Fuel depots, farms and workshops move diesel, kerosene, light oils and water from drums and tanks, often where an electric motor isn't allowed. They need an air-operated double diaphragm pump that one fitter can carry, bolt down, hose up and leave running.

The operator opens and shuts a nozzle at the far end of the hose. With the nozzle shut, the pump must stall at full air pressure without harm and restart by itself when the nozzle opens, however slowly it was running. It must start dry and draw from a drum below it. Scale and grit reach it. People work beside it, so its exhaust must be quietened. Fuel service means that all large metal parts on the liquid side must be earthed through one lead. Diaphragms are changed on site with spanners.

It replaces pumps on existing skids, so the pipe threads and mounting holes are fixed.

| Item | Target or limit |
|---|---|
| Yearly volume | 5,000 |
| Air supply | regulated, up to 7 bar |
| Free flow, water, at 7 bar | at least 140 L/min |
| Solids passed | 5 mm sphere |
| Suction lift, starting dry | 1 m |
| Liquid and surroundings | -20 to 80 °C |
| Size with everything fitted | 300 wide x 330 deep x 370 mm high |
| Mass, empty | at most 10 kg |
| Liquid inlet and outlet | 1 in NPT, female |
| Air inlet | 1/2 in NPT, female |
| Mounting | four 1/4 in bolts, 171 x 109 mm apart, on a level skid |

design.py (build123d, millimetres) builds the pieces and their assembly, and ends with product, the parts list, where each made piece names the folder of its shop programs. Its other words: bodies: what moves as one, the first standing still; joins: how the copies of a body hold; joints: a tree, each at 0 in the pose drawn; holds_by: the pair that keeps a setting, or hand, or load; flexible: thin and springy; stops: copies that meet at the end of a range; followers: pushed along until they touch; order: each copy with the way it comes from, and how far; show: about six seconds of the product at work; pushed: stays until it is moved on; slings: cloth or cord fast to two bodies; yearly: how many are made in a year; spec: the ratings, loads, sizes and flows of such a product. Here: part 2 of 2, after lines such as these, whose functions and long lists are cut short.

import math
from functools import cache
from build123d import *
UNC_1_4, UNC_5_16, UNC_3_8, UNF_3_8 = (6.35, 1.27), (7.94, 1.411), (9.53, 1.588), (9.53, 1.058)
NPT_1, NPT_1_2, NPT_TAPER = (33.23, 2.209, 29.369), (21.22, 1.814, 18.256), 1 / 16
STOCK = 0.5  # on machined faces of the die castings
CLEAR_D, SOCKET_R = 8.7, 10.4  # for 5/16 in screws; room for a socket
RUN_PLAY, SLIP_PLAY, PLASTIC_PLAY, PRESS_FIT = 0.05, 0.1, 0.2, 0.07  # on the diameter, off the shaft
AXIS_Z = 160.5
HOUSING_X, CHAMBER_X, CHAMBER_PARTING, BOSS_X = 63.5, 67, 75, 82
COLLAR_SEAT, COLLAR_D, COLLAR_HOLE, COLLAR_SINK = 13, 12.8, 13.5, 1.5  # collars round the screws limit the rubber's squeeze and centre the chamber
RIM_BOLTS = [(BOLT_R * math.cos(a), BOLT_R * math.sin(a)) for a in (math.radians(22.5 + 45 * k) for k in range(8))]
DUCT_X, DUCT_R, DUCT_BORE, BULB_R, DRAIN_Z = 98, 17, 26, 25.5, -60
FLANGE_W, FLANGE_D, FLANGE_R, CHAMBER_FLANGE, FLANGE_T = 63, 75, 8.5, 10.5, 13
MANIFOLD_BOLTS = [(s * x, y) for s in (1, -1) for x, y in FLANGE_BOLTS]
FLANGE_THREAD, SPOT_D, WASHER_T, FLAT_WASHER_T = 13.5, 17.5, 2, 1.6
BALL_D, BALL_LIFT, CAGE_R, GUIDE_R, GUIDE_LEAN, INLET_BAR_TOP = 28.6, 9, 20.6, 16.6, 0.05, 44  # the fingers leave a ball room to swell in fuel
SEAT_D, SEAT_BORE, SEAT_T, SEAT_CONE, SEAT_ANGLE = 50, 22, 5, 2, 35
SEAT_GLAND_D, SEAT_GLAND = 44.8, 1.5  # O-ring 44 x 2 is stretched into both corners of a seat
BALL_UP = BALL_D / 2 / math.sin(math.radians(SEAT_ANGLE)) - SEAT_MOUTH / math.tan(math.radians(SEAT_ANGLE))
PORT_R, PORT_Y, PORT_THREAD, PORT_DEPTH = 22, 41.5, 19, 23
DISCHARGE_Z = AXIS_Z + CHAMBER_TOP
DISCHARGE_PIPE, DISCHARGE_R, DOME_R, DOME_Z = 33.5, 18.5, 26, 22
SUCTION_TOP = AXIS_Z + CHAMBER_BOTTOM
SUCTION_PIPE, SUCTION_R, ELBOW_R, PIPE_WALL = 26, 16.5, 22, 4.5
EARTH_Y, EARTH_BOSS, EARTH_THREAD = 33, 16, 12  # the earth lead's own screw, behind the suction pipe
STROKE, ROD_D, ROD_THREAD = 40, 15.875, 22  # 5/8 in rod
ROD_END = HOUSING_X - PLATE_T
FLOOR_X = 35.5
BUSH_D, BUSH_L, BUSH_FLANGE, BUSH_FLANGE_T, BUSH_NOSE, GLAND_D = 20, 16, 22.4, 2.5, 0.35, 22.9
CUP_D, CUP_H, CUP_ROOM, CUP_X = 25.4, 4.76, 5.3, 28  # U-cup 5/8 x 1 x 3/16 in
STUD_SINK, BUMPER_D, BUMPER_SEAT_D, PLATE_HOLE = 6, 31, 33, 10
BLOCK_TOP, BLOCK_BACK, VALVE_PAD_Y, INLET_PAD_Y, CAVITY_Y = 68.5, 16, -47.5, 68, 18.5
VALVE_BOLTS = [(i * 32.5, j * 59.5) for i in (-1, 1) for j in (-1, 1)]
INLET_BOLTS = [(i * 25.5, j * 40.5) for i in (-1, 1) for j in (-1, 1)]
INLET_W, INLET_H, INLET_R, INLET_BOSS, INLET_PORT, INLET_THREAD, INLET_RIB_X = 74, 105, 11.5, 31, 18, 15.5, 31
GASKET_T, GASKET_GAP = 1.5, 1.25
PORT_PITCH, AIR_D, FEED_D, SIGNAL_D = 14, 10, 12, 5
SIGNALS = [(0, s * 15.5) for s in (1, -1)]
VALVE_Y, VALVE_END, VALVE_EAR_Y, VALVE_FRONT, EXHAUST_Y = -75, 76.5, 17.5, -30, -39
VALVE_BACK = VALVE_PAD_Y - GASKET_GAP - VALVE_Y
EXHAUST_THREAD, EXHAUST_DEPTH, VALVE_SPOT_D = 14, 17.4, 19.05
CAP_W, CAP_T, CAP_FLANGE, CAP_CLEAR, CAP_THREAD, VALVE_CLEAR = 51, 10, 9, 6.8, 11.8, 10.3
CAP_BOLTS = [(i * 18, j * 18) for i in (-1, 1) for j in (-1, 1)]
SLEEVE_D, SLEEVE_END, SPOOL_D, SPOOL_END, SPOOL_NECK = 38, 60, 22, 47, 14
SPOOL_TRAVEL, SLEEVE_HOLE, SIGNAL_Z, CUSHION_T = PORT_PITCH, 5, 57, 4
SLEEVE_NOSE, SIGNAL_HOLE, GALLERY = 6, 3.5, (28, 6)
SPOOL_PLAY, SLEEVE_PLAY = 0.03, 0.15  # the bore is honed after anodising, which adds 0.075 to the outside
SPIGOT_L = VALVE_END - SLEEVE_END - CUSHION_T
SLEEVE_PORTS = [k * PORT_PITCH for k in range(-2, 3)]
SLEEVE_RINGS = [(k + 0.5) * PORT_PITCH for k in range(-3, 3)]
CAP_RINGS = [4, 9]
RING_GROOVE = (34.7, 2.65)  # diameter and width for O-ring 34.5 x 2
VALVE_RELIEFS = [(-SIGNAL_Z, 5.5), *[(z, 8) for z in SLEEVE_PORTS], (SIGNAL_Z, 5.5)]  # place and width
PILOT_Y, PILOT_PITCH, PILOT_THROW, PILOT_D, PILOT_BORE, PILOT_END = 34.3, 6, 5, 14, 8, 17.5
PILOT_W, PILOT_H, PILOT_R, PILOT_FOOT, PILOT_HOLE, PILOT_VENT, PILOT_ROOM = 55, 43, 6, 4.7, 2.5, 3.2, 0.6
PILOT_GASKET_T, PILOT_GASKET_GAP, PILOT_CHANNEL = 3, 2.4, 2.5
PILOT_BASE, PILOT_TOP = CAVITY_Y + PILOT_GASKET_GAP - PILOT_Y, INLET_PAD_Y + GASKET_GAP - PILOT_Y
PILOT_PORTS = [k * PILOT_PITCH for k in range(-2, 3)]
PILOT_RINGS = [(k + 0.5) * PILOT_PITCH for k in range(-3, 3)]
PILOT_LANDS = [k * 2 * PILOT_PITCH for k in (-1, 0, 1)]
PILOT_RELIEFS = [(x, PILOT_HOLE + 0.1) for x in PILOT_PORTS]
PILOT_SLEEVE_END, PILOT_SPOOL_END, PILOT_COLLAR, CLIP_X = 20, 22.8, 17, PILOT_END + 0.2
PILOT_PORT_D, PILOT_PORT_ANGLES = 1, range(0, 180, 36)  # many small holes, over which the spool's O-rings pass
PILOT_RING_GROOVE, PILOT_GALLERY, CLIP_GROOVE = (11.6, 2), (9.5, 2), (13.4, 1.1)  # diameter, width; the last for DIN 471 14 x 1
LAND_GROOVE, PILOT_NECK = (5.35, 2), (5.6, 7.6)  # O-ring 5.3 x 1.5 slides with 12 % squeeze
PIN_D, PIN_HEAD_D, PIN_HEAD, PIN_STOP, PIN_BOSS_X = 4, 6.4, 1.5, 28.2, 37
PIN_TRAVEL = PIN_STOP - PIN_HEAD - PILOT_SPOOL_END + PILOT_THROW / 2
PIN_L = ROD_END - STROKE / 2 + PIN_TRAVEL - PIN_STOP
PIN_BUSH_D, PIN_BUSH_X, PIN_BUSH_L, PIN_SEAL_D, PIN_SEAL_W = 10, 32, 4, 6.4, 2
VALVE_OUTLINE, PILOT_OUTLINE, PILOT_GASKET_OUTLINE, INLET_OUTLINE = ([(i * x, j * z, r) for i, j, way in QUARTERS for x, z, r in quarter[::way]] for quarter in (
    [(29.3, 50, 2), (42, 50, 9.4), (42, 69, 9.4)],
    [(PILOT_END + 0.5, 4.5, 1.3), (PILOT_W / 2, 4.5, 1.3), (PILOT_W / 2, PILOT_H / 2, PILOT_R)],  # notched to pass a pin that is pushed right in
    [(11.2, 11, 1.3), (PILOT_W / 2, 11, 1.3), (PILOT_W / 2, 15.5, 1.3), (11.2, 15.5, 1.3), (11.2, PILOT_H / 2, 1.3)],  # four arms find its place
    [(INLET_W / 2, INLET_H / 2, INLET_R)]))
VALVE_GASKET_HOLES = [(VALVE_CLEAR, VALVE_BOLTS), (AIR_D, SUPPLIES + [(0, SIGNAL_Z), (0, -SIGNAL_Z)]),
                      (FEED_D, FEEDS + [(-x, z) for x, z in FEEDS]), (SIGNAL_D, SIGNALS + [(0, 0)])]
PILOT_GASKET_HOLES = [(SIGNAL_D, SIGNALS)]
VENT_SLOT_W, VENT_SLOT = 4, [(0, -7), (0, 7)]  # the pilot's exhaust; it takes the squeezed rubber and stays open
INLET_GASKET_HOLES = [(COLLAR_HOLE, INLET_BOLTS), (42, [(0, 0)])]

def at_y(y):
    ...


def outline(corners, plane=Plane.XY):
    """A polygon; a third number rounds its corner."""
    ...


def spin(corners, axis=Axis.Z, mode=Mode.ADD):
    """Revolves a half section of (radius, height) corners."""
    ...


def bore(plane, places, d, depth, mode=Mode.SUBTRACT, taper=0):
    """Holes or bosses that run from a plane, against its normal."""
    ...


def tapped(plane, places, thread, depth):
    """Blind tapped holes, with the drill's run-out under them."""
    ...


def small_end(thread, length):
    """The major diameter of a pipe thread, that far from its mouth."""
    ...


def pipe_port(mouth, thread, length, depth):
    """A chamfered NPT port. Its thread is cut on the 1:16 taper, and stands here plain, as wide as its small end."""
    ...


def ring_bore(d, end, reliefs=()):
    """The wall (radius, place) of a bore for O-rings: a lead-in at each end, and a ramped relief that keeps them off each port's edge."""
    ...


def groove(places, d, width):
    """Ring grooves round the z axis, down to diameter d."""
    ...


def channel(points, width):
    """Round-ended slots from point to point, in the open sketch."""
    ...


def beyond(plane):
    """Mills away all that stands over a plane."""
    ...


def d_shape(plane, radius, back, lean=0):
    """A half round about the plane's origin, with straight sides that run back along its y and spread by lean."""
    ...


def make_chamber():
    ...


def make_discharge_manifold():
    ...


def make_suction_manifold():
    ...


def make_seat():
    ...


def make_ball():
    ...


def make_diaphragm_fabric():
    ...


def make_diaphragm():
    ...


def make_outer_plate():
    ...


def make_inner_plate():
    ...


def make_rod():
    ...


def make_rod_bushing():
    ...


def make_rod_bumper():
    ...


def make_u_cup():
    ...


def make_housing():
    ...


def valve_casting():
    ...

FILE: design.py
@cache
def valve_cores():
    """The bore, the exhaust and the ports, as the slides of the die form them.."""
    back, end, r = at_y(VALVE_BACK + STOCK).reverse(), VALVE_END + 2, SLEEVE_D / 2
    with BuildPart() as barrel:
        spin([(0, 0), (r - 1, 0), (r - 0.2, end), (0, end)])
        for x, y in CAP_BOLTS:
            bore(Plane.XY.offset(end), [(x, y)], 4.9, 15.5 if y > 0 else 9, Mode.ADD, 1.5)
    with BuildPart() as exhaust:
        bore(at_y(EXHAUST_Y), [(0, 0)], NPT_1[2] - 0.6, EXHAUST_DEPTH - STOCK, Mode.ADD, 2)
        with BuildSketch(at_y(EXHAUST_Y + EXHAUST_DEPTH - 1)):
            SlotOverall(27, 8)
        extrude(amount=-16, taper=2)
    signal = [(-23.3, 9), (3, 9), (3, 19.5), (-14.5, 19.5), (-14.5, 36.5), (20, 36.5), (20, 58.5), (12.5, 58.5), (12.5, 64),
              (-12.5, 64), (-12.5, 58.5), (-20, 58.5), (-20, 34), (-23.3, 34)]
    with BuildPart() as ports:
        for s in (1, -1):
            extrude(outline([(s * x, s * z, 1.6) for x, z in signal], at_y(VALVE_BACK + STOCK)), 18, dir=(0, -1, 0), taper=1.5)
        Cylinder(r + 3.5, 2 * VALVE_END, mode=Mode.SUBTRACT)
        with BuildSketch(at_y(VALVE_BACK + STOCK)):
            for s in (1, -1):
                for x0, x1, z in ((-6, 19.2, 2 * PORT_PITCH), (11.5, 19.2, PORT_PITCH), (-2, 19.2, 0)):
                    channel([(s * x0, s * z), (s * x1, s * z)], 8.5)
        extrude(amount=22, taper=2)
        bore(back, VALVE_BOLTS, 9.8, 10.5, Mode.ADD, 2)
    return barrel.part, barrel.part.mirror(Plane.XY), exhaust.part, ports.part

def make_valve_body():
    back = Plane((0, VALVE_BACK, 0), x_dir=(1, 0, 0), z_dir=(0, 1, 0))
    with BuildPart() as body:
        add(valve_casting())
        beyond(back)
        bore(back, VALVE_BOLTS, VALVE_CLEAR, VALVE_BACK - VALVE_EAR_Y)
        bore(back, [(0, SIGNAL_Z), (0, -SIGNAL_Z)], SIGNAL_D, VALVE_BACK - 10)
        bore(at_y(VALVE_EAR_Y - 3), VALVE_BOLTS, VALVE_SPOT_D, 3)
        pipe_port(at_y(EXHAUST_Y), NPT_1, EXHAUST_THREAD, EXHAUST_DEPTH)
        spin([(0, -VALVE_END), *ring_bore(SLEEVE_D, VALVE_END, VALVE_RELIEFS), (0, VALVE_END)], mode=Mode.SUBTRACT)
        for end in (Plane.XY.offset(VALVE_END), Plane.XY.reverse().offset(VALVE_END)):
            beyond(end)
            tapped(end, CAP_BOLTS, UNC_1_4, CAP_THREAD)
    return body.part


@cache
def cap_casting():
    with BuildPart() as cap:
        with BuildSketch(Plane.XY.offset(-STOCK)):
            RectangleRounded(CAP_W, CAP_W, 2.5)
        extrude(amount=CAP_T + STOCK, taper=1.5)
        fillet(cap.edges().group_by(Axis.Z)[-1], 1.5)
        r, end = SLEEVE_D / 2, -SPIGOT_L - STOCK
        spin([(0, 0), (r + 0.7, 0), (r + 0.4, end), (0, end)])
        spin([(4.1, end), (4.8, CAP_T - 4.5, 1.5), (13.8, CAP_T - 4.5, 1.5), (14.5, end)], mode=Mode.SUBTRACT)
        with BuildSketch(Plane.XY.offset(-STOCK)):
            with PolarLocations(r + 2.6, 4):
                SlotOverall(24, 3.2, rotation=90)
        extrude(amount=4.5, taper=3, mode=Mode.SUBTRACT)
        bore(Plane.XY.offset(CAP_T), CAP_BOLTS, CAP_CLEAR + 0.6, CAP_T + STOCK, taper=1.6)
    return cap.part


def make_end_cap():
    r = (SLEEVE_D - SLIP_PLAY) / 2
    with BuildPart() as cap:
        add(cap_casting())
        spin([(0, CAP_T), (40, CAP_T), (40, 0), (r, 0), (r, 1 - SPIGOT_L), (r - 0.5, -SPIGOT_L), (0, -SPIGOT_L)], mode=Mode.INTERSECT)
        groove([-z for z in CAP_RINGS], *RING_GROOVE)
    return cap.part


def make_sleeve():
    r, nose = (SLEEVE_D - SLEEVE_PLAY) / 2, SLEEVE_END - SLEEVE_NOSE
    with BuildPart() as sleeve:
        spin([(SPOOL_D / 2, -SLEEVE_END), (r - 1.5, -SLEEVE_END), (r - 1.5, -nose), (r, 3 - nose), (r, nose - 3), (r - 1.5, nose), (r - 1.5, SLEEVE_END), (SPOOL_D / 2, SLEEVE_END)])
        groove(SLEEVE_RINGS, *RING_GROOVE)
        groove(SLEEVE_PORTS, *GALLERY)
        for angle in range(0, 180, 45):
            with Locations(*[Location((0, 0, z), (90, angle, 0)) for z in SLEEVE_PORTS]):
                Cylinder(SLEEVE_HOLE / 2, SLEEVE_D, mode=Mode.SUBTRACT)
        with Locations(*[Location((0, 0, z), (90, 0, 0)) for z in (SIGNAL_Z, -SIGNAL_Z)]):
            Cylinder(SIGNAL_HOLE / 2, SLEEVE_D, mode=Mode.SUBTRACT)
    return sleeve.part


def make_spool():
    with BuildPart() as spool:
        Cylinder((SPOOL_D - SPOOL_PLAY) / 2, 2 * SPOOL_END)
        chamfer(spool.edges().filter_by(GeomType.CIRCLE), 0.8)
        groove([PORT_PITCH, -PORT_PITCH], SPOOL_NECK, PORT_PITCH + SLEEVE_HOLE)
    return spool.part


def make_spool_bumper():
    nose = SLEEVE_END - SPOOL_END - SPOOL_TRAVEL / 2
    with BuildPart() as bumper:
        spin([(0, CUSHION_T + 0.4), (SLEEVE_D / 2 - 0.4, CUSHION_T + 0.4), (SLEEVE_D / 2 - 0.3, 0), (4.3, 0, 0.8), (4, -nose, 0.8), (0, -nose)])
    return bumper.part


def make_gasket(corners, holes, thickness=GASKET_T):
    with BuildPart() as gasket:
        extrude(outline(corners), thickness / 2, both=True)
        for d, places in holes:
            with Locations(*places):
                Hole(d / 2)
    return gasket.part


def make_valve_gasket():
    return make_gasket(VALVE_OUTLINE, VALVE_GASKET_HOLES)


def make_muffler():
    """A bought 1 in NPT muffler; z runs outward from the mouth of the port."""
    r = small_end(NPT_1, EXHAUST_THREAD) / 2
    with BuildPart() as muffler:
        with BuildSketch(Plane.XY.offset(5)):
            RegularPolygon(17.5, 6, major_radius=False)
        extrude(amount=9.5)
        spin([(0, 5), (17.4, 5), (20.3, 6.5), (20.3, 13), (17.4, 14.5), (0, 14.5)], mode=Mode.INTERSECT)
        spin([(0, -11), (r, -11), (r, 5), (12.7, 5), (12.7, 71.5), (0, 71.5)])
        spin([(0, -11), (11.5, -11), (11.5, 70), (0, 70)], mode=Mode.SUBTRACT)
        for row in range(4):
            with Locations(*[Location((0, 0, 66.5 - 2.8 * (row % 2) - 7.5 * k), (90, 45 * row, 0)) for k in range(6)]):
                Cylinder(1.6, 30, mode=Mode.SUBTRACT)
    return muffler.part


# ---------------------------------------------------------------- pilot valve and air inlet

def pilot_core():
    """Half of the cored bore.."""
    with BuildPart() as core:
        spin([(0, 0), (PILOT_D / 2 - 0.9, 0), (PILOT_D / 2 - STOCK, PILOT_END), (0, PILOT_END)], Axis.X)
    return core.part


@cache
def pilot_casting():
    base, top = PILOT_BASE - STOCK, PILOT_TOP + STOCK
    with BuildPart() as body:
        extrude(outline(PILOT_OUTLINE, at_y(base)), PILOT_FOOT, dir=(0, 1, 0), taper=2)
        extrude(d_shape(Plane((0, 0, 0), x_dir=(0, 0, 1), z_dir=(1, 0, 0)), 9.8, -base - 1, 2), PILOT_END, both=True)
        for s in (1, -1):  # posts on which the inlet cap bears
            with BuildSketch(at_y(0)):
                with Locations((s * (PILOT_END - 3.5), 0)):
                    RectangleRounded(6, 16, 2)
            extrude(amount=-top, taper=1.2)
            with BuildSketch(at_y(base)):
                x, z = SIGNALS[s < 0]
                channel([(s * PILOT_PITCH, 0), (s * PILOT_PITCH, z), (x, z)], PILOT_HOLE + 0.2)
            extrude(amount=-PILOT_CHANNEL - STOCK, taper=1.5, mode=Mode.SUBTRACT)
        add([pilot_core(), pilot_core().mirror(Plane.YZ)], mode=Mode.SUBTRACT)
    return body.part


def make_pilot_body():
    with BuildPart() as body:
        add(pilot_casting())
        beyond(at_y(PILOT_BASE))
        beyond(at_y(PILOT_TOP).reverse())
        bore(at_y(PILOT_BASE), [(x, 0) for x in PILOT_PORTS[1:4]], PILOT_HOLE, -PILOT_BASE - 4)
        bore(Plane.XY.offset(12), [(PILOT_PORTS[0], 0), (PILOT_PORTS[4], 0)], PILOT_HOLE, 24)
        spin([(0, -PILOT_END), *ring_bore(PILOT_D, PILOT_END, PILOT_RELIEFS), (0, PILOT_END)], Axis.X, Mode.SUBTRACT)
    return body.part


def make_pilot_sleeve():
    r, end = (PILOT_D - SLIP_PLAY) / 2, PILOT_SLEEVE_END
    with BuildPart() as sleeve:
        spin([(PILOT_COLLAR / 2, -end), (PILOT_COLLAR / 2, -PILOT_END), (r, -PILOT_END), (r, end - 0.4), (r - 0.4, end), *ring_bore(PILOT_BORE, end)[::-1]])
        groove(PILOT_RINGS, *PILOT_RING_GROOVE)
        groove(PILOT_PORTS, *PILOT_GALLERY)
        groove([CLIP_X + CLIP_GROOVE[1] / 2], *CLIP_GROOVE)
        for angle in PILOT_PORT_ANGLES:
            with Locations(*[Location((0, 0, z), (90, angle, 0)) for z in PILOT_PORTS]):
                Cylinder(PILOT_PORT_D / 2, PILOT_D, mode=Mode.SUBTRACT)
    return sleeve.part

def make_pilot_spool():
    with BuildPart() as spool:
        Cylinder((PILOT_BORE - PLASTIC_PLAY) / 2, 2 * PILOT_SPOOL_END)
        chamfer(spool.edges().filter_by(GeomType.CIRCLE), 0.5)
        groove(PILOT_LANDS, *LAND_GROOVE)
        groove([PILOT_PITCH, -PILOT_PITCH], *PILOT_NECK)
    return spool.part


def make_pin():
    r = (PIN_D - RUN_PLAY) / 2
    with BuildPart() as pin:
        spin([(0, -PIN_HEAD), (PIN_HEAD_D / 2, -PIN_HEAD, 0.4), (PIN_HEAD_D / 2, 0, 0.4), (r, 0, 0.2), (r, PIN_L - 0.5), (r - 0.5, PIN_L), (0, PIN_L)])
    return pin.part


def make_pin_bushing():
    with BuildPart() as bushing:
        spin([(PIN_D / 2 + 0.1, 0), (PIN_BUSH_D / 2 - 0.1, 0), (PIN_BUSH_D / 2 - 0.05, PIN_BUSH_L), (PIN_D / 2 + 0.15, PIN_BUSH_L)])
    return bushing.part


def make_pilot_gasket():
    with BuildPart() as gasket:
        add(make_gasket(PILOT_GASKET_OUTLINE, PILOT_GASKET_HOLES, PILOT_GASKET_T))
        with BuildSketch():
            channel(VENT_SLOT, VENT_SLOT_W)
        extrude(amount=PILOT_GASKET_T, both=True, mode=Mode.SUBTRACT)
    return gasket.part


@cache
def inlet_casting():
    with BuildPart() as cap:
        extrude(outline(INLET_OUTLINE, Plane.XY.offset(-STOCK)), 6.5, dir=(0, 0, 1), taper=2)
        bore(Plane.XY.reverse(), INLET_BOLTS, 18, INLET_BOSS, Mode.ADD, 1.2)
        bore(Plane.XY.reverse(), [(0, 0)], 31, INLET_PORT, Mode.ADD, 1.5)
        for x, y in INLET_BOLTS[:2]:
            with BuildSketch():
                channel([(x, y), (-x, -y)], 7)
            extrude(amount=INLET_PORT - 0.5, taper=2)
        with BuildSketch():  # ribs over the gasket's long sides keep its load off the port
            for s in (1, -1):
                channel([(s * INLET_RIB_X, y) for _, y in INLET_BOLTS[:2]], 6)
        extrude(amount=INLET_PORT - 0.5, taper=2)
        bore(Plane.XY, INLET_BOLTS, COLLAR_D + 3 * STOCK, GASKET_GAP + STOCK, Mode.ADD, 5)
        bore(Plane.XY.offset(INLET_BOSS), INLET_BOLTS, CLEAR_D + 1.5, INLET_BOSS + GASKET_GAP + STOCK, taper=1.3)
        bore(Plane.XY.offset(INLET_PORT), [(0, 0)], NPT_1_2[2] - 0.6, INLET_PORT + STOCK, taper=1.5)
    return cap.part


def make_inlet_cap():
    with BuildPart() as cap:
        add(inlet_casting())
        beyond(Plane.XY.offset(-GASKET_GAP).reverse())
        with BuildSketch():  # the collars that stay bear on the housing, and so set the squeeze of both gaskets
            Rectangle(INLET_W + 2, INLET_H + 2)
            with Locations(*INLET_BOLTS):
                Circle(COLLAR_D / 2, mode=Mode.SUBTRACT)
        extrude(amount=-GASKET_GAP, mode=Mode.SUBTRACT)
        pipe_port(Plane.XY.offset(INLET_PORT), NPT_1_2, INLET_THREAD, INLET_PORT)
    return cap.part


def make_inlet_gasket():
    return make_gasket(INLET_OUTLINE, INLET_GASKET_HOLES)


# ---------------------------------------------------------------- standard parts

# Hex cap screws, ASME B18.2.1: thread, length, across flats, head
SCREWS = {"Chamber screw": (UNC_5_16, 31.75, 12.7, 5.2), "Manifold screw": (UNC_5_16, 25.4, 12.7, 5.2), "Inlet screw": (UNC_5_16, 44.45, 12.7, 5.2),
          "Valve screw": (UNC_3_8, 25.4, 14.3, 6), "Cap screw": (UNC_1_4, 19.05, 11.1, 4), "Earth screw": (UNC_5_16, 12.7, 12.7, 5.2), "Stud": (UNF_3_8, 31.75, 14.3, 6)}


def make_screw(name):
    (d, _), length, flats, head = SCREWS[name]
    with BuildPart() as screw:
        with BuildSketch():
            RegularPolygon(flats / 2, 6, major_radius=False)
        extrude(amount=head)
        spin([(0, 0), (flats * 0.6, 0), (flats * 0.6, head - flats * 0.06), (flats * 0.49, head), (0, head)], mode=Mode.INTERSECT)
        spin([(0, -length), (d / 2 - 0.7, -length), (d / 2, 0.7 - length), (d / 2, 0), (0, 0)])
    return screw.part


def make_stud():
    return make_screw("Stud")


def make_ring(inside, outside, thick, gap=0):
    """Washers and retaining rings."""
    with BuildPart() as ring:
        with BuildSketch():
            Circle(outside / 2)
            Circle(inside / 2, mode=Mode.SUBTRACT)
            if gap:
                Rectangle(outside, gap, align=(Align.MIN, Align.CENTER), mode=Mode.SUBTRACT)
        extrude(amount=thick)
    return ring.part


def make_o_ring(inside, cord):
    with BuildPart() as ring:
        Torus((inside + cord) / 2, cord / 2)
    return ring.part


CENTRE = Pos(0, 0, AXIS_Z)
SIDES = [CENTRE, CENTRE * Rot(0, 0, 180)]
ALONG_X, FORWARD, BACKWARD = Rot(0, 90, 0), Rot(90, 0, 0), Rot(-90, 0, 0)
VALVE = Pos(0, VALVE_Y, AXIS_Z)
ENDS = [VALVE, VALVE * Rot(0, 180, 0)]
PILOT = Pos(0, PILOT_Y, AXIS_Z)
PINS = [PILOT * ALONG_X, PILOT * Rot(0, -90, 0)]
INLET = Pos(0, INLET_PAD_Y + GASKET_GAP, AXIS_Z) * BACKWARD
EARTH = Pos(0, EARTH_Y, SUCTION_PIPE) * BACKWARD
SEATS = [(s * DUCT_X, 0, z) for z in (SUCTION_TOP, DISCHARGE_Z - SEAT_T) for s in (1, -1)]
MANIFOLD_SEATS = [Pos(x, y, z) * Rot(flip, 0, 0) for z, flip in ((SUCTION_TOP - FLANGE_T, 180), (DISCHARGE_Z + FLANGE_T, 0)) for x, y in MANIFOLD_BOLTS]

if __name__ == "__main__":
    chamber, seat, ball, diaphragm, outer_plate, inner_plate = make_chamber(), make_seat(), make_ball(), make_diaphragm(), make_outer_plate(), make_inner_plate()
    rod_bushing, rod_bumper, u_cup, end_cap, spool_bumper = make_rod_bushing(), make_rod_bumper(), make_u_cup(), make_end_cap(), make_spool_bumper()
    pin, pin_bushing, pin_ring = make_pin(), make_pin_bushing(), make_ring(6, PIN_BUSH_D + 0.09, 0.4)
    lock_washer, washer = make_ring(8.2, 14.8, WASHER_T, 0.8), make_ring(CLEAR_D, 17.5, FLAT_WASHER_T)
    valve_seal, pilot_seal, spool_seal, pin_seal = make_o_ring(34.5, 2), make_o_ring(11.5, 1.5), make_o_ring(5.3, 1.5), make_o_ring(3.8, 1.5)
    fabric, seat_seal, screw = make_diaphragm_fabric(), make_o_ring(44, 2), {name: make_screw(name) for name in SCREWS}
    assembly = Compound(children=[
        CENTRE * make_housing(),  # Centre housing-1
        *[side * chamber for side in SIDES],  # Outer chamber
        Pos(0, 0, 0) * make_suction_manifold(),  # Suction manifold-1
        Pos(0, 0, DISCHARGE_Z) * make_discharge_manifold(),  # Discharge manifold-1
        *[Pos(*place) * seat for place in SEATS],  # Ball seat
        *[Pos(*place) * Pos(0, 0, z) * seat_seal for place in SEATS for z in (SEAT_GLAND / 2, SEAT_T - SEAT_GLAND / 2)],  # Seat O-ring
        *[Pos(*place) * Pos(0, 0, SEAT_T + BALL_UP) * ball for place in SEATS],  # Check ball
        *[place * Rot(0, 0, -100) * lock_washer for place in [*MANIFOLD_SEATS, EARTH]],  # Lock washer
        *[place * Pos(0, 0, WASHER_T) * Rot(0, 0, 45) * screw["Manifold screw"] for place in MANIFOLD_SEATS],  # Manifold screw
        *[side * Pos(BOSS_X, y, z) * ALONG_X * screw["Chamber screw"] for side in SIDES for y, z in RIM_BOLTS],  # Chamber screw
        CENTRE * ALONG_X * make_rod(),  # Rod-1
        *[side * Pos(CUP_X - BUSH_L, 0, 0) * ALONG_X * rod_bushing for side in SIDES],  # Rod bushing
        *[side * Pos(CUP_X, 0, 0) * ALONG_X * u_cup for side in SIDES],  # U-cup seal
        *[side * Pos(ROD_END, 0, 0) * Rot(0, -90, 0) * rod_bumper for side in SIDES],  # Rod bumper
        *[side * Pos(ROD_END, 0, 0) * ALONG_X * inner_plate for side in SIDES],  # Inner plate
        *[side * Pos((HOUSING_X + CHAMBER_X) / 2, 0, 0) * ALONG_X * diaphragm for side in SIDES],  # Diaphragm
        *[side * Pos((HOUSING_X + CHAMBER_X) / 2, 0, 0) * ALONG_X * fabric for side in SIDES],  # Diaphragm fabric
        *[side * Pos(CHAMBER_X, 0, 0) * ALONG_X * outer_plate for side in SIDES],  # Outer plate
        *[side * Pos(CHAMBER_X + STUD_SINK, 0, 0) * ALONG_X * screw["Stud"] for side in SIDES],  # Stud
        VALVE * make_valve_body(),  # Air valve body-1
        VALVE * make_sleeve(),  # Sleeve-1
        VALVE * Pos(0, 0, -SPOOL_TRAVEL / 2) * make_spool(),  # Spool-1
        *[VALVE * Pos(0, 0, z) * valve_seal for z in SLEEVE_RINGS],  # Sleeve O-ring
        *[end * Pos(0, 0, SLEEVE_END) * spool_bumper for end in ENDS],  # Spool bumper
        *[end * Pos(0, 0, VALVE_END) * end_cap for end in ENDS],  # End cap
        *[end * Pos(0, 0, VALVE_END - z) * valve_seal for end in ENDS for z in CAP_RINGS],  # Cap O-ring
        *[end * Pos(x, y, VALVE_END + CAP_T) * screw["Cap screw"] for end in ENDS for x, y in CAP_BOLTS],  # Cap screw
        Pos(0, VALVE_PAD_Y - GASKET_GAP / 2, AXIS_Z) * FORWARD * make_valve_gasket(),  # Air valve gasket-1
        *[VALVE * Pos(x, VALVE_EAR_Y, z) * FORWARD * Rot(0, 0, 30) * screw["Valve screw"] for x, z in VALVE_BOLTS],  # Valve screw
        VALVE * Pos(0, EXHAUST_Y, 0) * FORWARD * make_muffler(),  # Muffler-1
        PILOT * make_pilot_body(),  # Pilot body-1
        PINS[0] * make_pilot_sleeve(),  # Pilot sleeve-1
        PINS[0] * Pos(0, 0, CLIP_X) * make_ring(CLIP_GROOVE[0], 17.6, 1, 2),  # Circlip-1
        *[PINS[0] * Pos(0, 0, z) * pilot_seal for z in PILOT_RINGS],  # Pilot sleeve O-ring
        PINS[0] * Pos(0, 0, PILOT_THROW / 2) * make_pilot_spool(),  # Pilot spool-1
        *[PINS[0] * Pos(0, 0, z + PILOT_THROW / 2) * spool_seal for z in PILOT_LANDS],  # Pilot spool O-ring
        *[place * Pos(0, 0, PIN_STOP) * pin for place in PINS],  # Actuator pin
        *[place * Pos(0, 0, PIN_BUSH_X - PIN_SEAL_W / 2) * pin_seal for place in PINS],  # Pin O-ring
        *[place * Pos(0, 0, PIN_BUSH_X) * pin_bushing for place in PINS],  # Pin bushing
        *[place * Pos(0, 0, PIN_BUSH_X + PIN_BUSH_L) * pin_ring for place in PINS],  # Retaining ring
        Pos(0, CAVITY_Y + PILOT_GASKET_GAP / 2, AXIS_Z) * FORWARD * make_pilot_gasket(),  # Pilot gasket-1
        INLET * Pos(0, 0, -GASKET_GAP / 2) * make_inlet_gasket(),  # Inlet gasket-1
        INLET * make_inlet_cap(),  # Inlet cap-1
        *[INLET * Pos(x, y, INLET_BOSS) * washer for x, y in INLET_BOLTS],  # Flat washer
        *[INLET * Pos(x, y, INLET_BOSS + FLAT_WASHER_T) * screw["Inlet screw"] for x, y in INLET_BOLTS],  # Inlet screw
        EARTH * Pos(0, 0, WASHER_T) * screw["Earth screw"],  # Earth screw-1
    ])


def made(name, material, finish="aluminium"):
    return {name: {"folder": name.lower().replace(" ", "_"), "material": material, "finish": finish}}


def hex_screw(name, size, finish="zinc steel"):
    (d, pitch), length, *_ = SCREWS[name]
    plain = max(0, length - 2 * d - 6.35)
    return {name: {"bought": f"hex cap screw {size}, grade 5", "material": "bolt steel 23MnB4", "finish": finish,
                   "threads": [{"male": True, "d": d, "pitch": pitch, "from": [0, 0, -plain], "to": [0, 0, -length]}]}}


def copies(name, *numbers):
    return [f"{name}-{n}" for n in numbers]


def put(names, way, travel):
    return {"put": names if isinstance(names, list) else [names], "from": way, "travel": travel}


UP, DOWN, RIGHT, LEFT, FRONT, BACK = [0, 0, 1], [0, 0, -1], [1, 0, 0], [-1, 0, 0], [0, -1, 0], [0, 1, 0]
BOTH = [(1, RIGHT), (2, LEFT)]
NBR = {"material": "rubber NBR", "finish": "black rubber"}
BALLS = ["right inlet ball", "left inlet ball", "right outlet ball", "left outlet ball"]
PILOT_SLACK, BAR = PIN_TRAVEL - PILOT_THROW, 7
AIR_IN, AIR_OUT = [0, INLET_PAD_Y + 12, AXIS_Z], [0, VALVE_Y + EXHAUST_Y, AXIS_Z]
AIR_ROOMS = [[s * (FLOOR_X + 8), 0, AXIS_Z + 30] for s in (1, -1)]


def half_cycle(side, seconds):
    """The rod runs to that side (0 right, 1 left) and trips the pilot; the spool and the balls change over."""
    way, free = 1 - 2 * side, STROKE / 2 - PIN_TRAVEL - 0.3
    balls = lambda toward: {name: BALL_LIFT * (k in (1 - toward, 2 + toward)) for k, name in enumerate(BALLS)}
    return [{"move": {"stroke": way * free, **balls(side)}, "seconds": seconds, "steady": True},
            {"move": {"stroke": way * STROKE / 2}, "seconds": 1.15, "steady": True},
            {"move": {"spool": SPOOL_TRAVEL * side, **balls(1 - side)}, "seconds": 0.25}]


product = {
    "name": "Air-operated double diaphragm pump, 1 inch",
    "yearly": 5000,
    "pieces": {
        **made("Centre housing", "aluminium A380"), **made("Outer chamber", "aluminium A380"),
        **made("Suction manifold", "aluminium A356"), **made("Discharge manifold", "aluminium A356"),
        **made("Air valve body", "aluminium A380"), **made("End cap", "aluminium A380"), **made("Inlet cap", "aluminium A380"),
        **made("Pilot body", "aluminium A380"), **made("Outer plate", "aluminium A380"),
        **made("Inner plate", "structural steel S355", "zinc steel"), **made("Diaphragm", "rubber NBR", "black rubber"),
        **made("Diaphragm fabric", "fabric", "white fabric"), **made("Ball seat", "aluminium 6061-T6"),
        **made("Rod", "stainless steel 420", "stainless steel"),
        **made("Rod bushing", "sintered bronze", "bronze"), **made("Rod bumper", "TPU", "black plastic"),
        **made("Sleeve", "aluminium 6061-T6"), **made("Spool", "stainless steel 303", "stainless steel"), **made("Spool bumper", "TPU", "black plastic"),
        **made("Pilot sleeve", "brass C360", "brass"), **made("Pilot spool", "acetal (POM)", "white plastic"),
        **made("Actuator pin", "stainless steel 304", "stainless steel"), **made("Pin bushing", "acetal (POM)", "white plastic"),
        **made("Air valve gasket", "rubber NBR", "black rubber"), **made("Pilot gasket", "rubber NBR", "black rubber"), **made("Inlet gasket", "rubber NBR", "black rubber"),
        **hex_screw("Chamber screw", "5/16-18 x 1-1/4"), **hex_screw("Manifold screw", "5/16-18 x 1"), **hex_screw("Inlet screw", "5/16-18 x 1-3/4"),
        **hex_screw("Earth screw", "5/16-18 x 1/2"), **hex_screw("Valve screw", "3/8-16 x 1"), **hex_screw("Cap screw", "1/4-20 x 3/4"), **hex_screw("Stud", "3/8-24 x 1-1/4", "blackened steel"),
        "Lock washer": {"bought": "split lock washer 5/16", "material": "spring steel", "finish": "zinc steel"},
        "Flat washer": {"bought": "SAE flat washer 5/16", "material": "mild steel S235", "finish": "zinc steel"},
        "Circlip": {"bought": "DIN 471 circlip 14 x 1", "material": "spring steel", "finish": "blackened steel", "flexible": True},
        "Retaining ring": {"bought": "self-locking push-in retaining ring for a 10 mm bore", "material": "stainless spring steel 301", "finish": "stainless steel"},
        "Check ball": {"bought": "fluorocarbon rubber valve ball 1-1/8 in", "material": "rubber FKM", "finish": "black rubber"},
        "U-cup seal": {"bought": "U-cup rod seal 5/8 x 1 x 3/16 in", **NBR},
        "Sleeve O-ring": {"bought": "ORING 34.5x2", **NBR}, "Cap O-ring": {"bought": "ORING 34.5x2", **NBR},
        "Pilot sleeve O-ring": {"bought": "ORING 11.5x1.5", **NBR}, "Pilot spool O-ring": {"bought": "ORING 5.3x1.5", **NBR},
        "Pin O-ring": {"bought": "ORING 3.8x1.5", **NBR}, "Seat O-ring": {"bought": "ORING 44x2", **NBR},
        "Muffler": {"bought": "perforated metal exhaust muffler, 1 in NPT", "material": "aluminium 6061-T6", "finish": "aluminium",
                    "threads": [{"male": True, "d": small_end(NPT_1, EXHAUST_THREAD), "pitch": NPT_1[1], "from": [0, 0, 5], "to": [0, 0, -11]}]},
    },
    "bodies": {
        "frame": ["Centre housing-1"],
        "rod": ["Rod-1", *[f"{name}-{n}" for name in ("Rod bumper", "Inner plate", "Outer plate", "Stud") for n in (1, 2)]],
        "spool": ["Spool-1"],
        "pilot": ["Pilot spool-1", *copies("Pilot spool O-ring", 1, 2, 3)],
        "right pin": ["Actuator pin-1"], "left pin": ["Actuator pin-2"],
        **{name: [f"Check ball-{k + 1}"] for k, name in enumerate(BALLS)},
    },
    "joins": [
        *[[f"Rod bushing-{n}", "Centre housing-1", "press"] for n in (1, 2)],
        *[[f"Rod bumper-{n}", "Rod-1", "press"] for n in (1, 2)],
        *[[f"Outer plate-{n}", f"Stud-{n}", "overmould"] for n in (1, 2)],
        *[[f"Diaphragm-{n}", f"Diaphragm fabric-{n}", "overmould"] for n in (1, 2)],
        *[[f"Retaining ring-{n}", "Centre housing-1", "press"] for n in (1, 2)],  # its sprung teeth bite into the bore; a plain ring here
        ["Circlip-1", "Pilot sleeve-1", "snap"],  # spread with pliers by two lugs, which are left off
    ],
    "slings": [[f"{name}-{n}", "frame", "rod"] for name in ("Diaphragm", "Diaphragm fabric") for n in (1, 2)],  # clamped at rim and web, they roll between
    "joints": [
        {"name": "stroke", "type": "slide", "on": "frame", "moves": "rod", "at": [0, 0, AXIS_Z], "axis": RIGHT, "range": [-STROKE / 2, STROKE / 2], "holds_by": "load"},
        {"name": "spool", "type": "slide", "on": "frame", "moves": "spool", "at": [0, VALVE_Y, AXIS_Z], "axis": UP, "range": [0, SPOOL_TRAVEL], "holds_by": "load"},
        {"name": "right pin", "type": "slide", "on": "frame", "moves": "right pin", "at": [PIN_STOP, PILOT_Y, AXIS_Z], "axis": LEFT, "range": [0, PIN_TRAVEL + PILOT_SLACK], "holds_by": "load"},
        {"name": "left pin", "type": "slide", "on": "frame", "moves": "left pin", "at": [-PIN_STOP, PILOT_Y, AXIS_Z], "axis": RIGHT, "range": [0, PIN_TRAVEL + PILOT_SLACK], "holds_by": "load"},
        {"name": "pilot", "type": "slide", "on": "frame", "moves": "pilot", "at": [0, PILOT_Y, AXIS_Z], "axis": LEFT, "range": [-PILOT_SLACK, PIN_TRAVEL],
         "holds_by": ["Pilot spool O-ring-2", "Pilot sleeve-1"]},
        *[{"name": name, "type": "slide", "on": "frame", "moves": name, "at": list(place), "axis": UP, "range": [0, BALL_LIFT], "holds_by": "load"} for name, place in zip(BALLS, SEATS)],
    ],
    "stops": [
        {"joint": "stroke", "at": -STROKE / 2, "between": ["Rod bumper-1", "Centre housing-1"]},
        {"joint": "stroke", "at": STROKE / 2, "between": ["Rod bumper-2", "Centre housing-1"]},
        {"joint": "spool", "at": 0, "between": ["Spool-1", "Spool bumper-2"]},
        {"joint": "spool", "at": SPOOL_TRAVEL, "between": ["Spool-1", "Spool bumper-1"]},
        *[{"joint": name, "at": 0, "between": [f"Check ball-{k + 1}", f"Ball seat-{k + 1}"]} for k, name in enumerate(BALLS)],
        *[{"joint": name, "at": BALL_LIFT, "between": [f"Check ball-{k + 1}", f"Outer chamber-{k + 1}" if k < 2 else "Discharge manifold-1"]} for k, name in enumerate(BALLS)],
    ],

    # Air in the pilot cavity also drives each pin out while its chamber is vented
    "followers": [{"joint": joint, "between": pair, "pushed": True} for n, near, far in ((1, "right pin", "left pin"), (2, "left pin", "right pin")) for joint, pair in (
        (near, [f"Actuator pin-{n}", f"Inner plate-{n}"]), ("pilot", ["Pilot spool-1", f"Actuator pin-{n}"]), (far, [f"Actuator pin-{3 - n}", "Pilot spool-1"]))],
    "order": [
        {"put": ["Centre housing-1"]},
        *[put(f"{name}-{n}", way, 60) for n, way in BOTH for name in ("Rod bushing", "U-cup seal", "Pin O-ring", "Pin bushing", "Retaining ring")],
        *[{"put": [f"Actuator pin-{n}"], "path": [[-way[0] * (PIN_L + 2), 0, 0], [0, 70, 0]]} for n, way in BOTH],
        {"group": "pilot sleeve", "steps": [{"put": ["Pilot sleeve-1"]}, put(copies("Pilot sleeve O-ring", *range(1, 7)), RIGHT, 45)]},

        {"group": "pilot spool", "steps": [{"put": ["Pilot spool-1"]}, put(copies("Pilot spool O-ring", 1, 2, 3), RIGHT, 45)]},
        {"group": "pilot valve", "steps": [{"put": ["Pilot body-1"]}, put("@pilot sleeve", LEFT, 50), put("Circlip-1", RIGHT, 15), put("@pilot spool", RIGHT, 55)]},
        put("Pilot gasket-1", BACK, 85), put("@pilot valve", BACK, 85), put("Inlet gasket-1", BACK, 40), put("Inlet cap-1", BACK, 40),
        put(copies("Flat washer", 1, 2, 3, 4), BACK, 10), put(copies("Inlet screw", 1, 2, 3, 4), BACK, 50),
        {"group": "sleeve", "steps": [{"put": ["Sleeve-1"]}, put(copies("Sleeve O-ring", *range(1, 7)), UP, 105)]},
        {"group": "top cap", "steps": [{"put": ["End cap-1"]}, put(copies("Cap O-ring", 1, 2), DOWN, 15)]},
        {"group": "bottom cap", "steps": [{"put": ["End cap-2"]}, put(copies("Cap O-ring", 3, 4), UP, 15)]},
        {"group": "air valve", "steps": [
            {"put": ["Air valve body-1"]}, put("Spool bumper-2", DOWN, 30), put("@bottom cap", DOWN, 20), put(copies("Cap screw", 5, 6, 7, 8), DOWN, 25),
            put("@sleeve", UP, 145), put("Spool-1", UP, 140), put("Spool bumper-1", UP, 30), put("@top cap", UP, 20), put(copies("Cap screw", 1, 2, 3, 4), UP, 25)]},
        put("Air valve gasket-1", FRONT, 60), put("@air valve", FRONT, 60), put(copies("Valve screw", 1, 2, 3, 4), FRONT, 85),
        put("Rod-1", RIGHT, 130),
        *[step for n, way in BOTH for step in (
            put(f"Rod bumper-{n}", way, 20), put(f"Inner plate-{n}", way, 20),
            {"group": f"diaphragm {n}", "steps": [{"put": [f"Diaphragm fabric-{n}"]}, put(f"Diaphragm-{n}", way, 30)]},  # the rubber is moulded round the fabric
            put(f"@diaphragm {n}", way, 20),
            {"group": f"plate {n}", "steps": [{"put": [f"Stud-{n}"]}, put(f"Outer plate-{n}", way, 30)]},  # the plate is cast round the stud
            put(f"@plate {n}", way, 40))],
        *[step for n, way in BOTH for step in (put(f"Outer chamber-{n}", way, 30), put(copies("Chamber screw", *range(8 * n - 7, 8 * n + 1)), way, 85))],
        *[{"group": f"seat {n}", "steps": [{"put": [f"Ball seat-{n}"]}, put(f"Seat O-ring-{2 * n - 1}", DOWN, 10), put(f"Seat O-ring-{2 * n}", UP, 10)]} for n in range(1, 5)],
        put(copies("Check ball", 1, 2), DOWN, 35), put("@seat 1", DOWN, 15), put("@seat 2", DOWN, 15), put("Suction manifold-1", DOWN, 20),  # with the pump upside down
        put(copies("Lock washer", *range(1, 9)), DOWN, 50), put(copies("Manifold screw", *range(1, 9)), DOWN, 70),
        put("@seat 3", UP, 15), put("@seat 4", UP, 15), put(copies("Check ball", 3, 4), UP, 20), put("Discharge manifold-1", UP, 35),
        put(copies("Lock washer", *range(9, 17)), UP, 45), put(copies("Manifold screw", *range(9, 17)), UP, 70),
        put("Lock washer-17", BACK, 20), put("Earth screw-1", BACK, 30),
        put("Muffler-1", FRONT, 20),
    ],
    "spec": {
        "size": [260, 293, 327], "grams": 8720,
        "mates": [["Suction manifold-1", "NPT 1"], ["Discharge manifold-1", "NPT 1"], ["Inlet cap-1", "NPT 1/2"]],
        "loads": [{"in": name, "bar": BAR} for name in ("Outer chamber-1", "Discharge manifold-1", "Centre housing-1", "Air valve body-1")],
        "flows": [
            *[{"of": "oil", "bar": BAR, "in": [0, 5 - PORT_Y, SUCTION_PIPE], "out": [0, PORT_Y - 5, DISCHARGE_Z + DISCHARGE_PIPE], "bore": 6,
               "open": {name: BALL_LIFT for name in BALLS[side::2]}, "shut": {name: 0 for name in BALLS}} for side in (0, 1)],
            *[{"of": "air", "bar": BAR, "in": inlet, "out": outlet, "bore": 4, "open": {"spool": at}, "shut": {"spool": SPOOL_TRAVEL - at}}  # bore: the sphere that passes
              for inlet, outlet, at in ((AIR_IN, AIR_ROOMS[0], SPOOL_TRAVEL), (AIR_IN, AIR_ROOMS[1], 0), (AIR_ROOMS[0], AIR_OUT, 0), (AIR_ROOMS[1], AIR_OUT, SPOOL_TRAVEL))]],
    },
    "show": [*half_cycle(1, 0.3), *half_cycle(0, 0.8), *half_cycle(1, 0.8), {"move": {"stroke": 0}, "seconds": 0.5}],
}
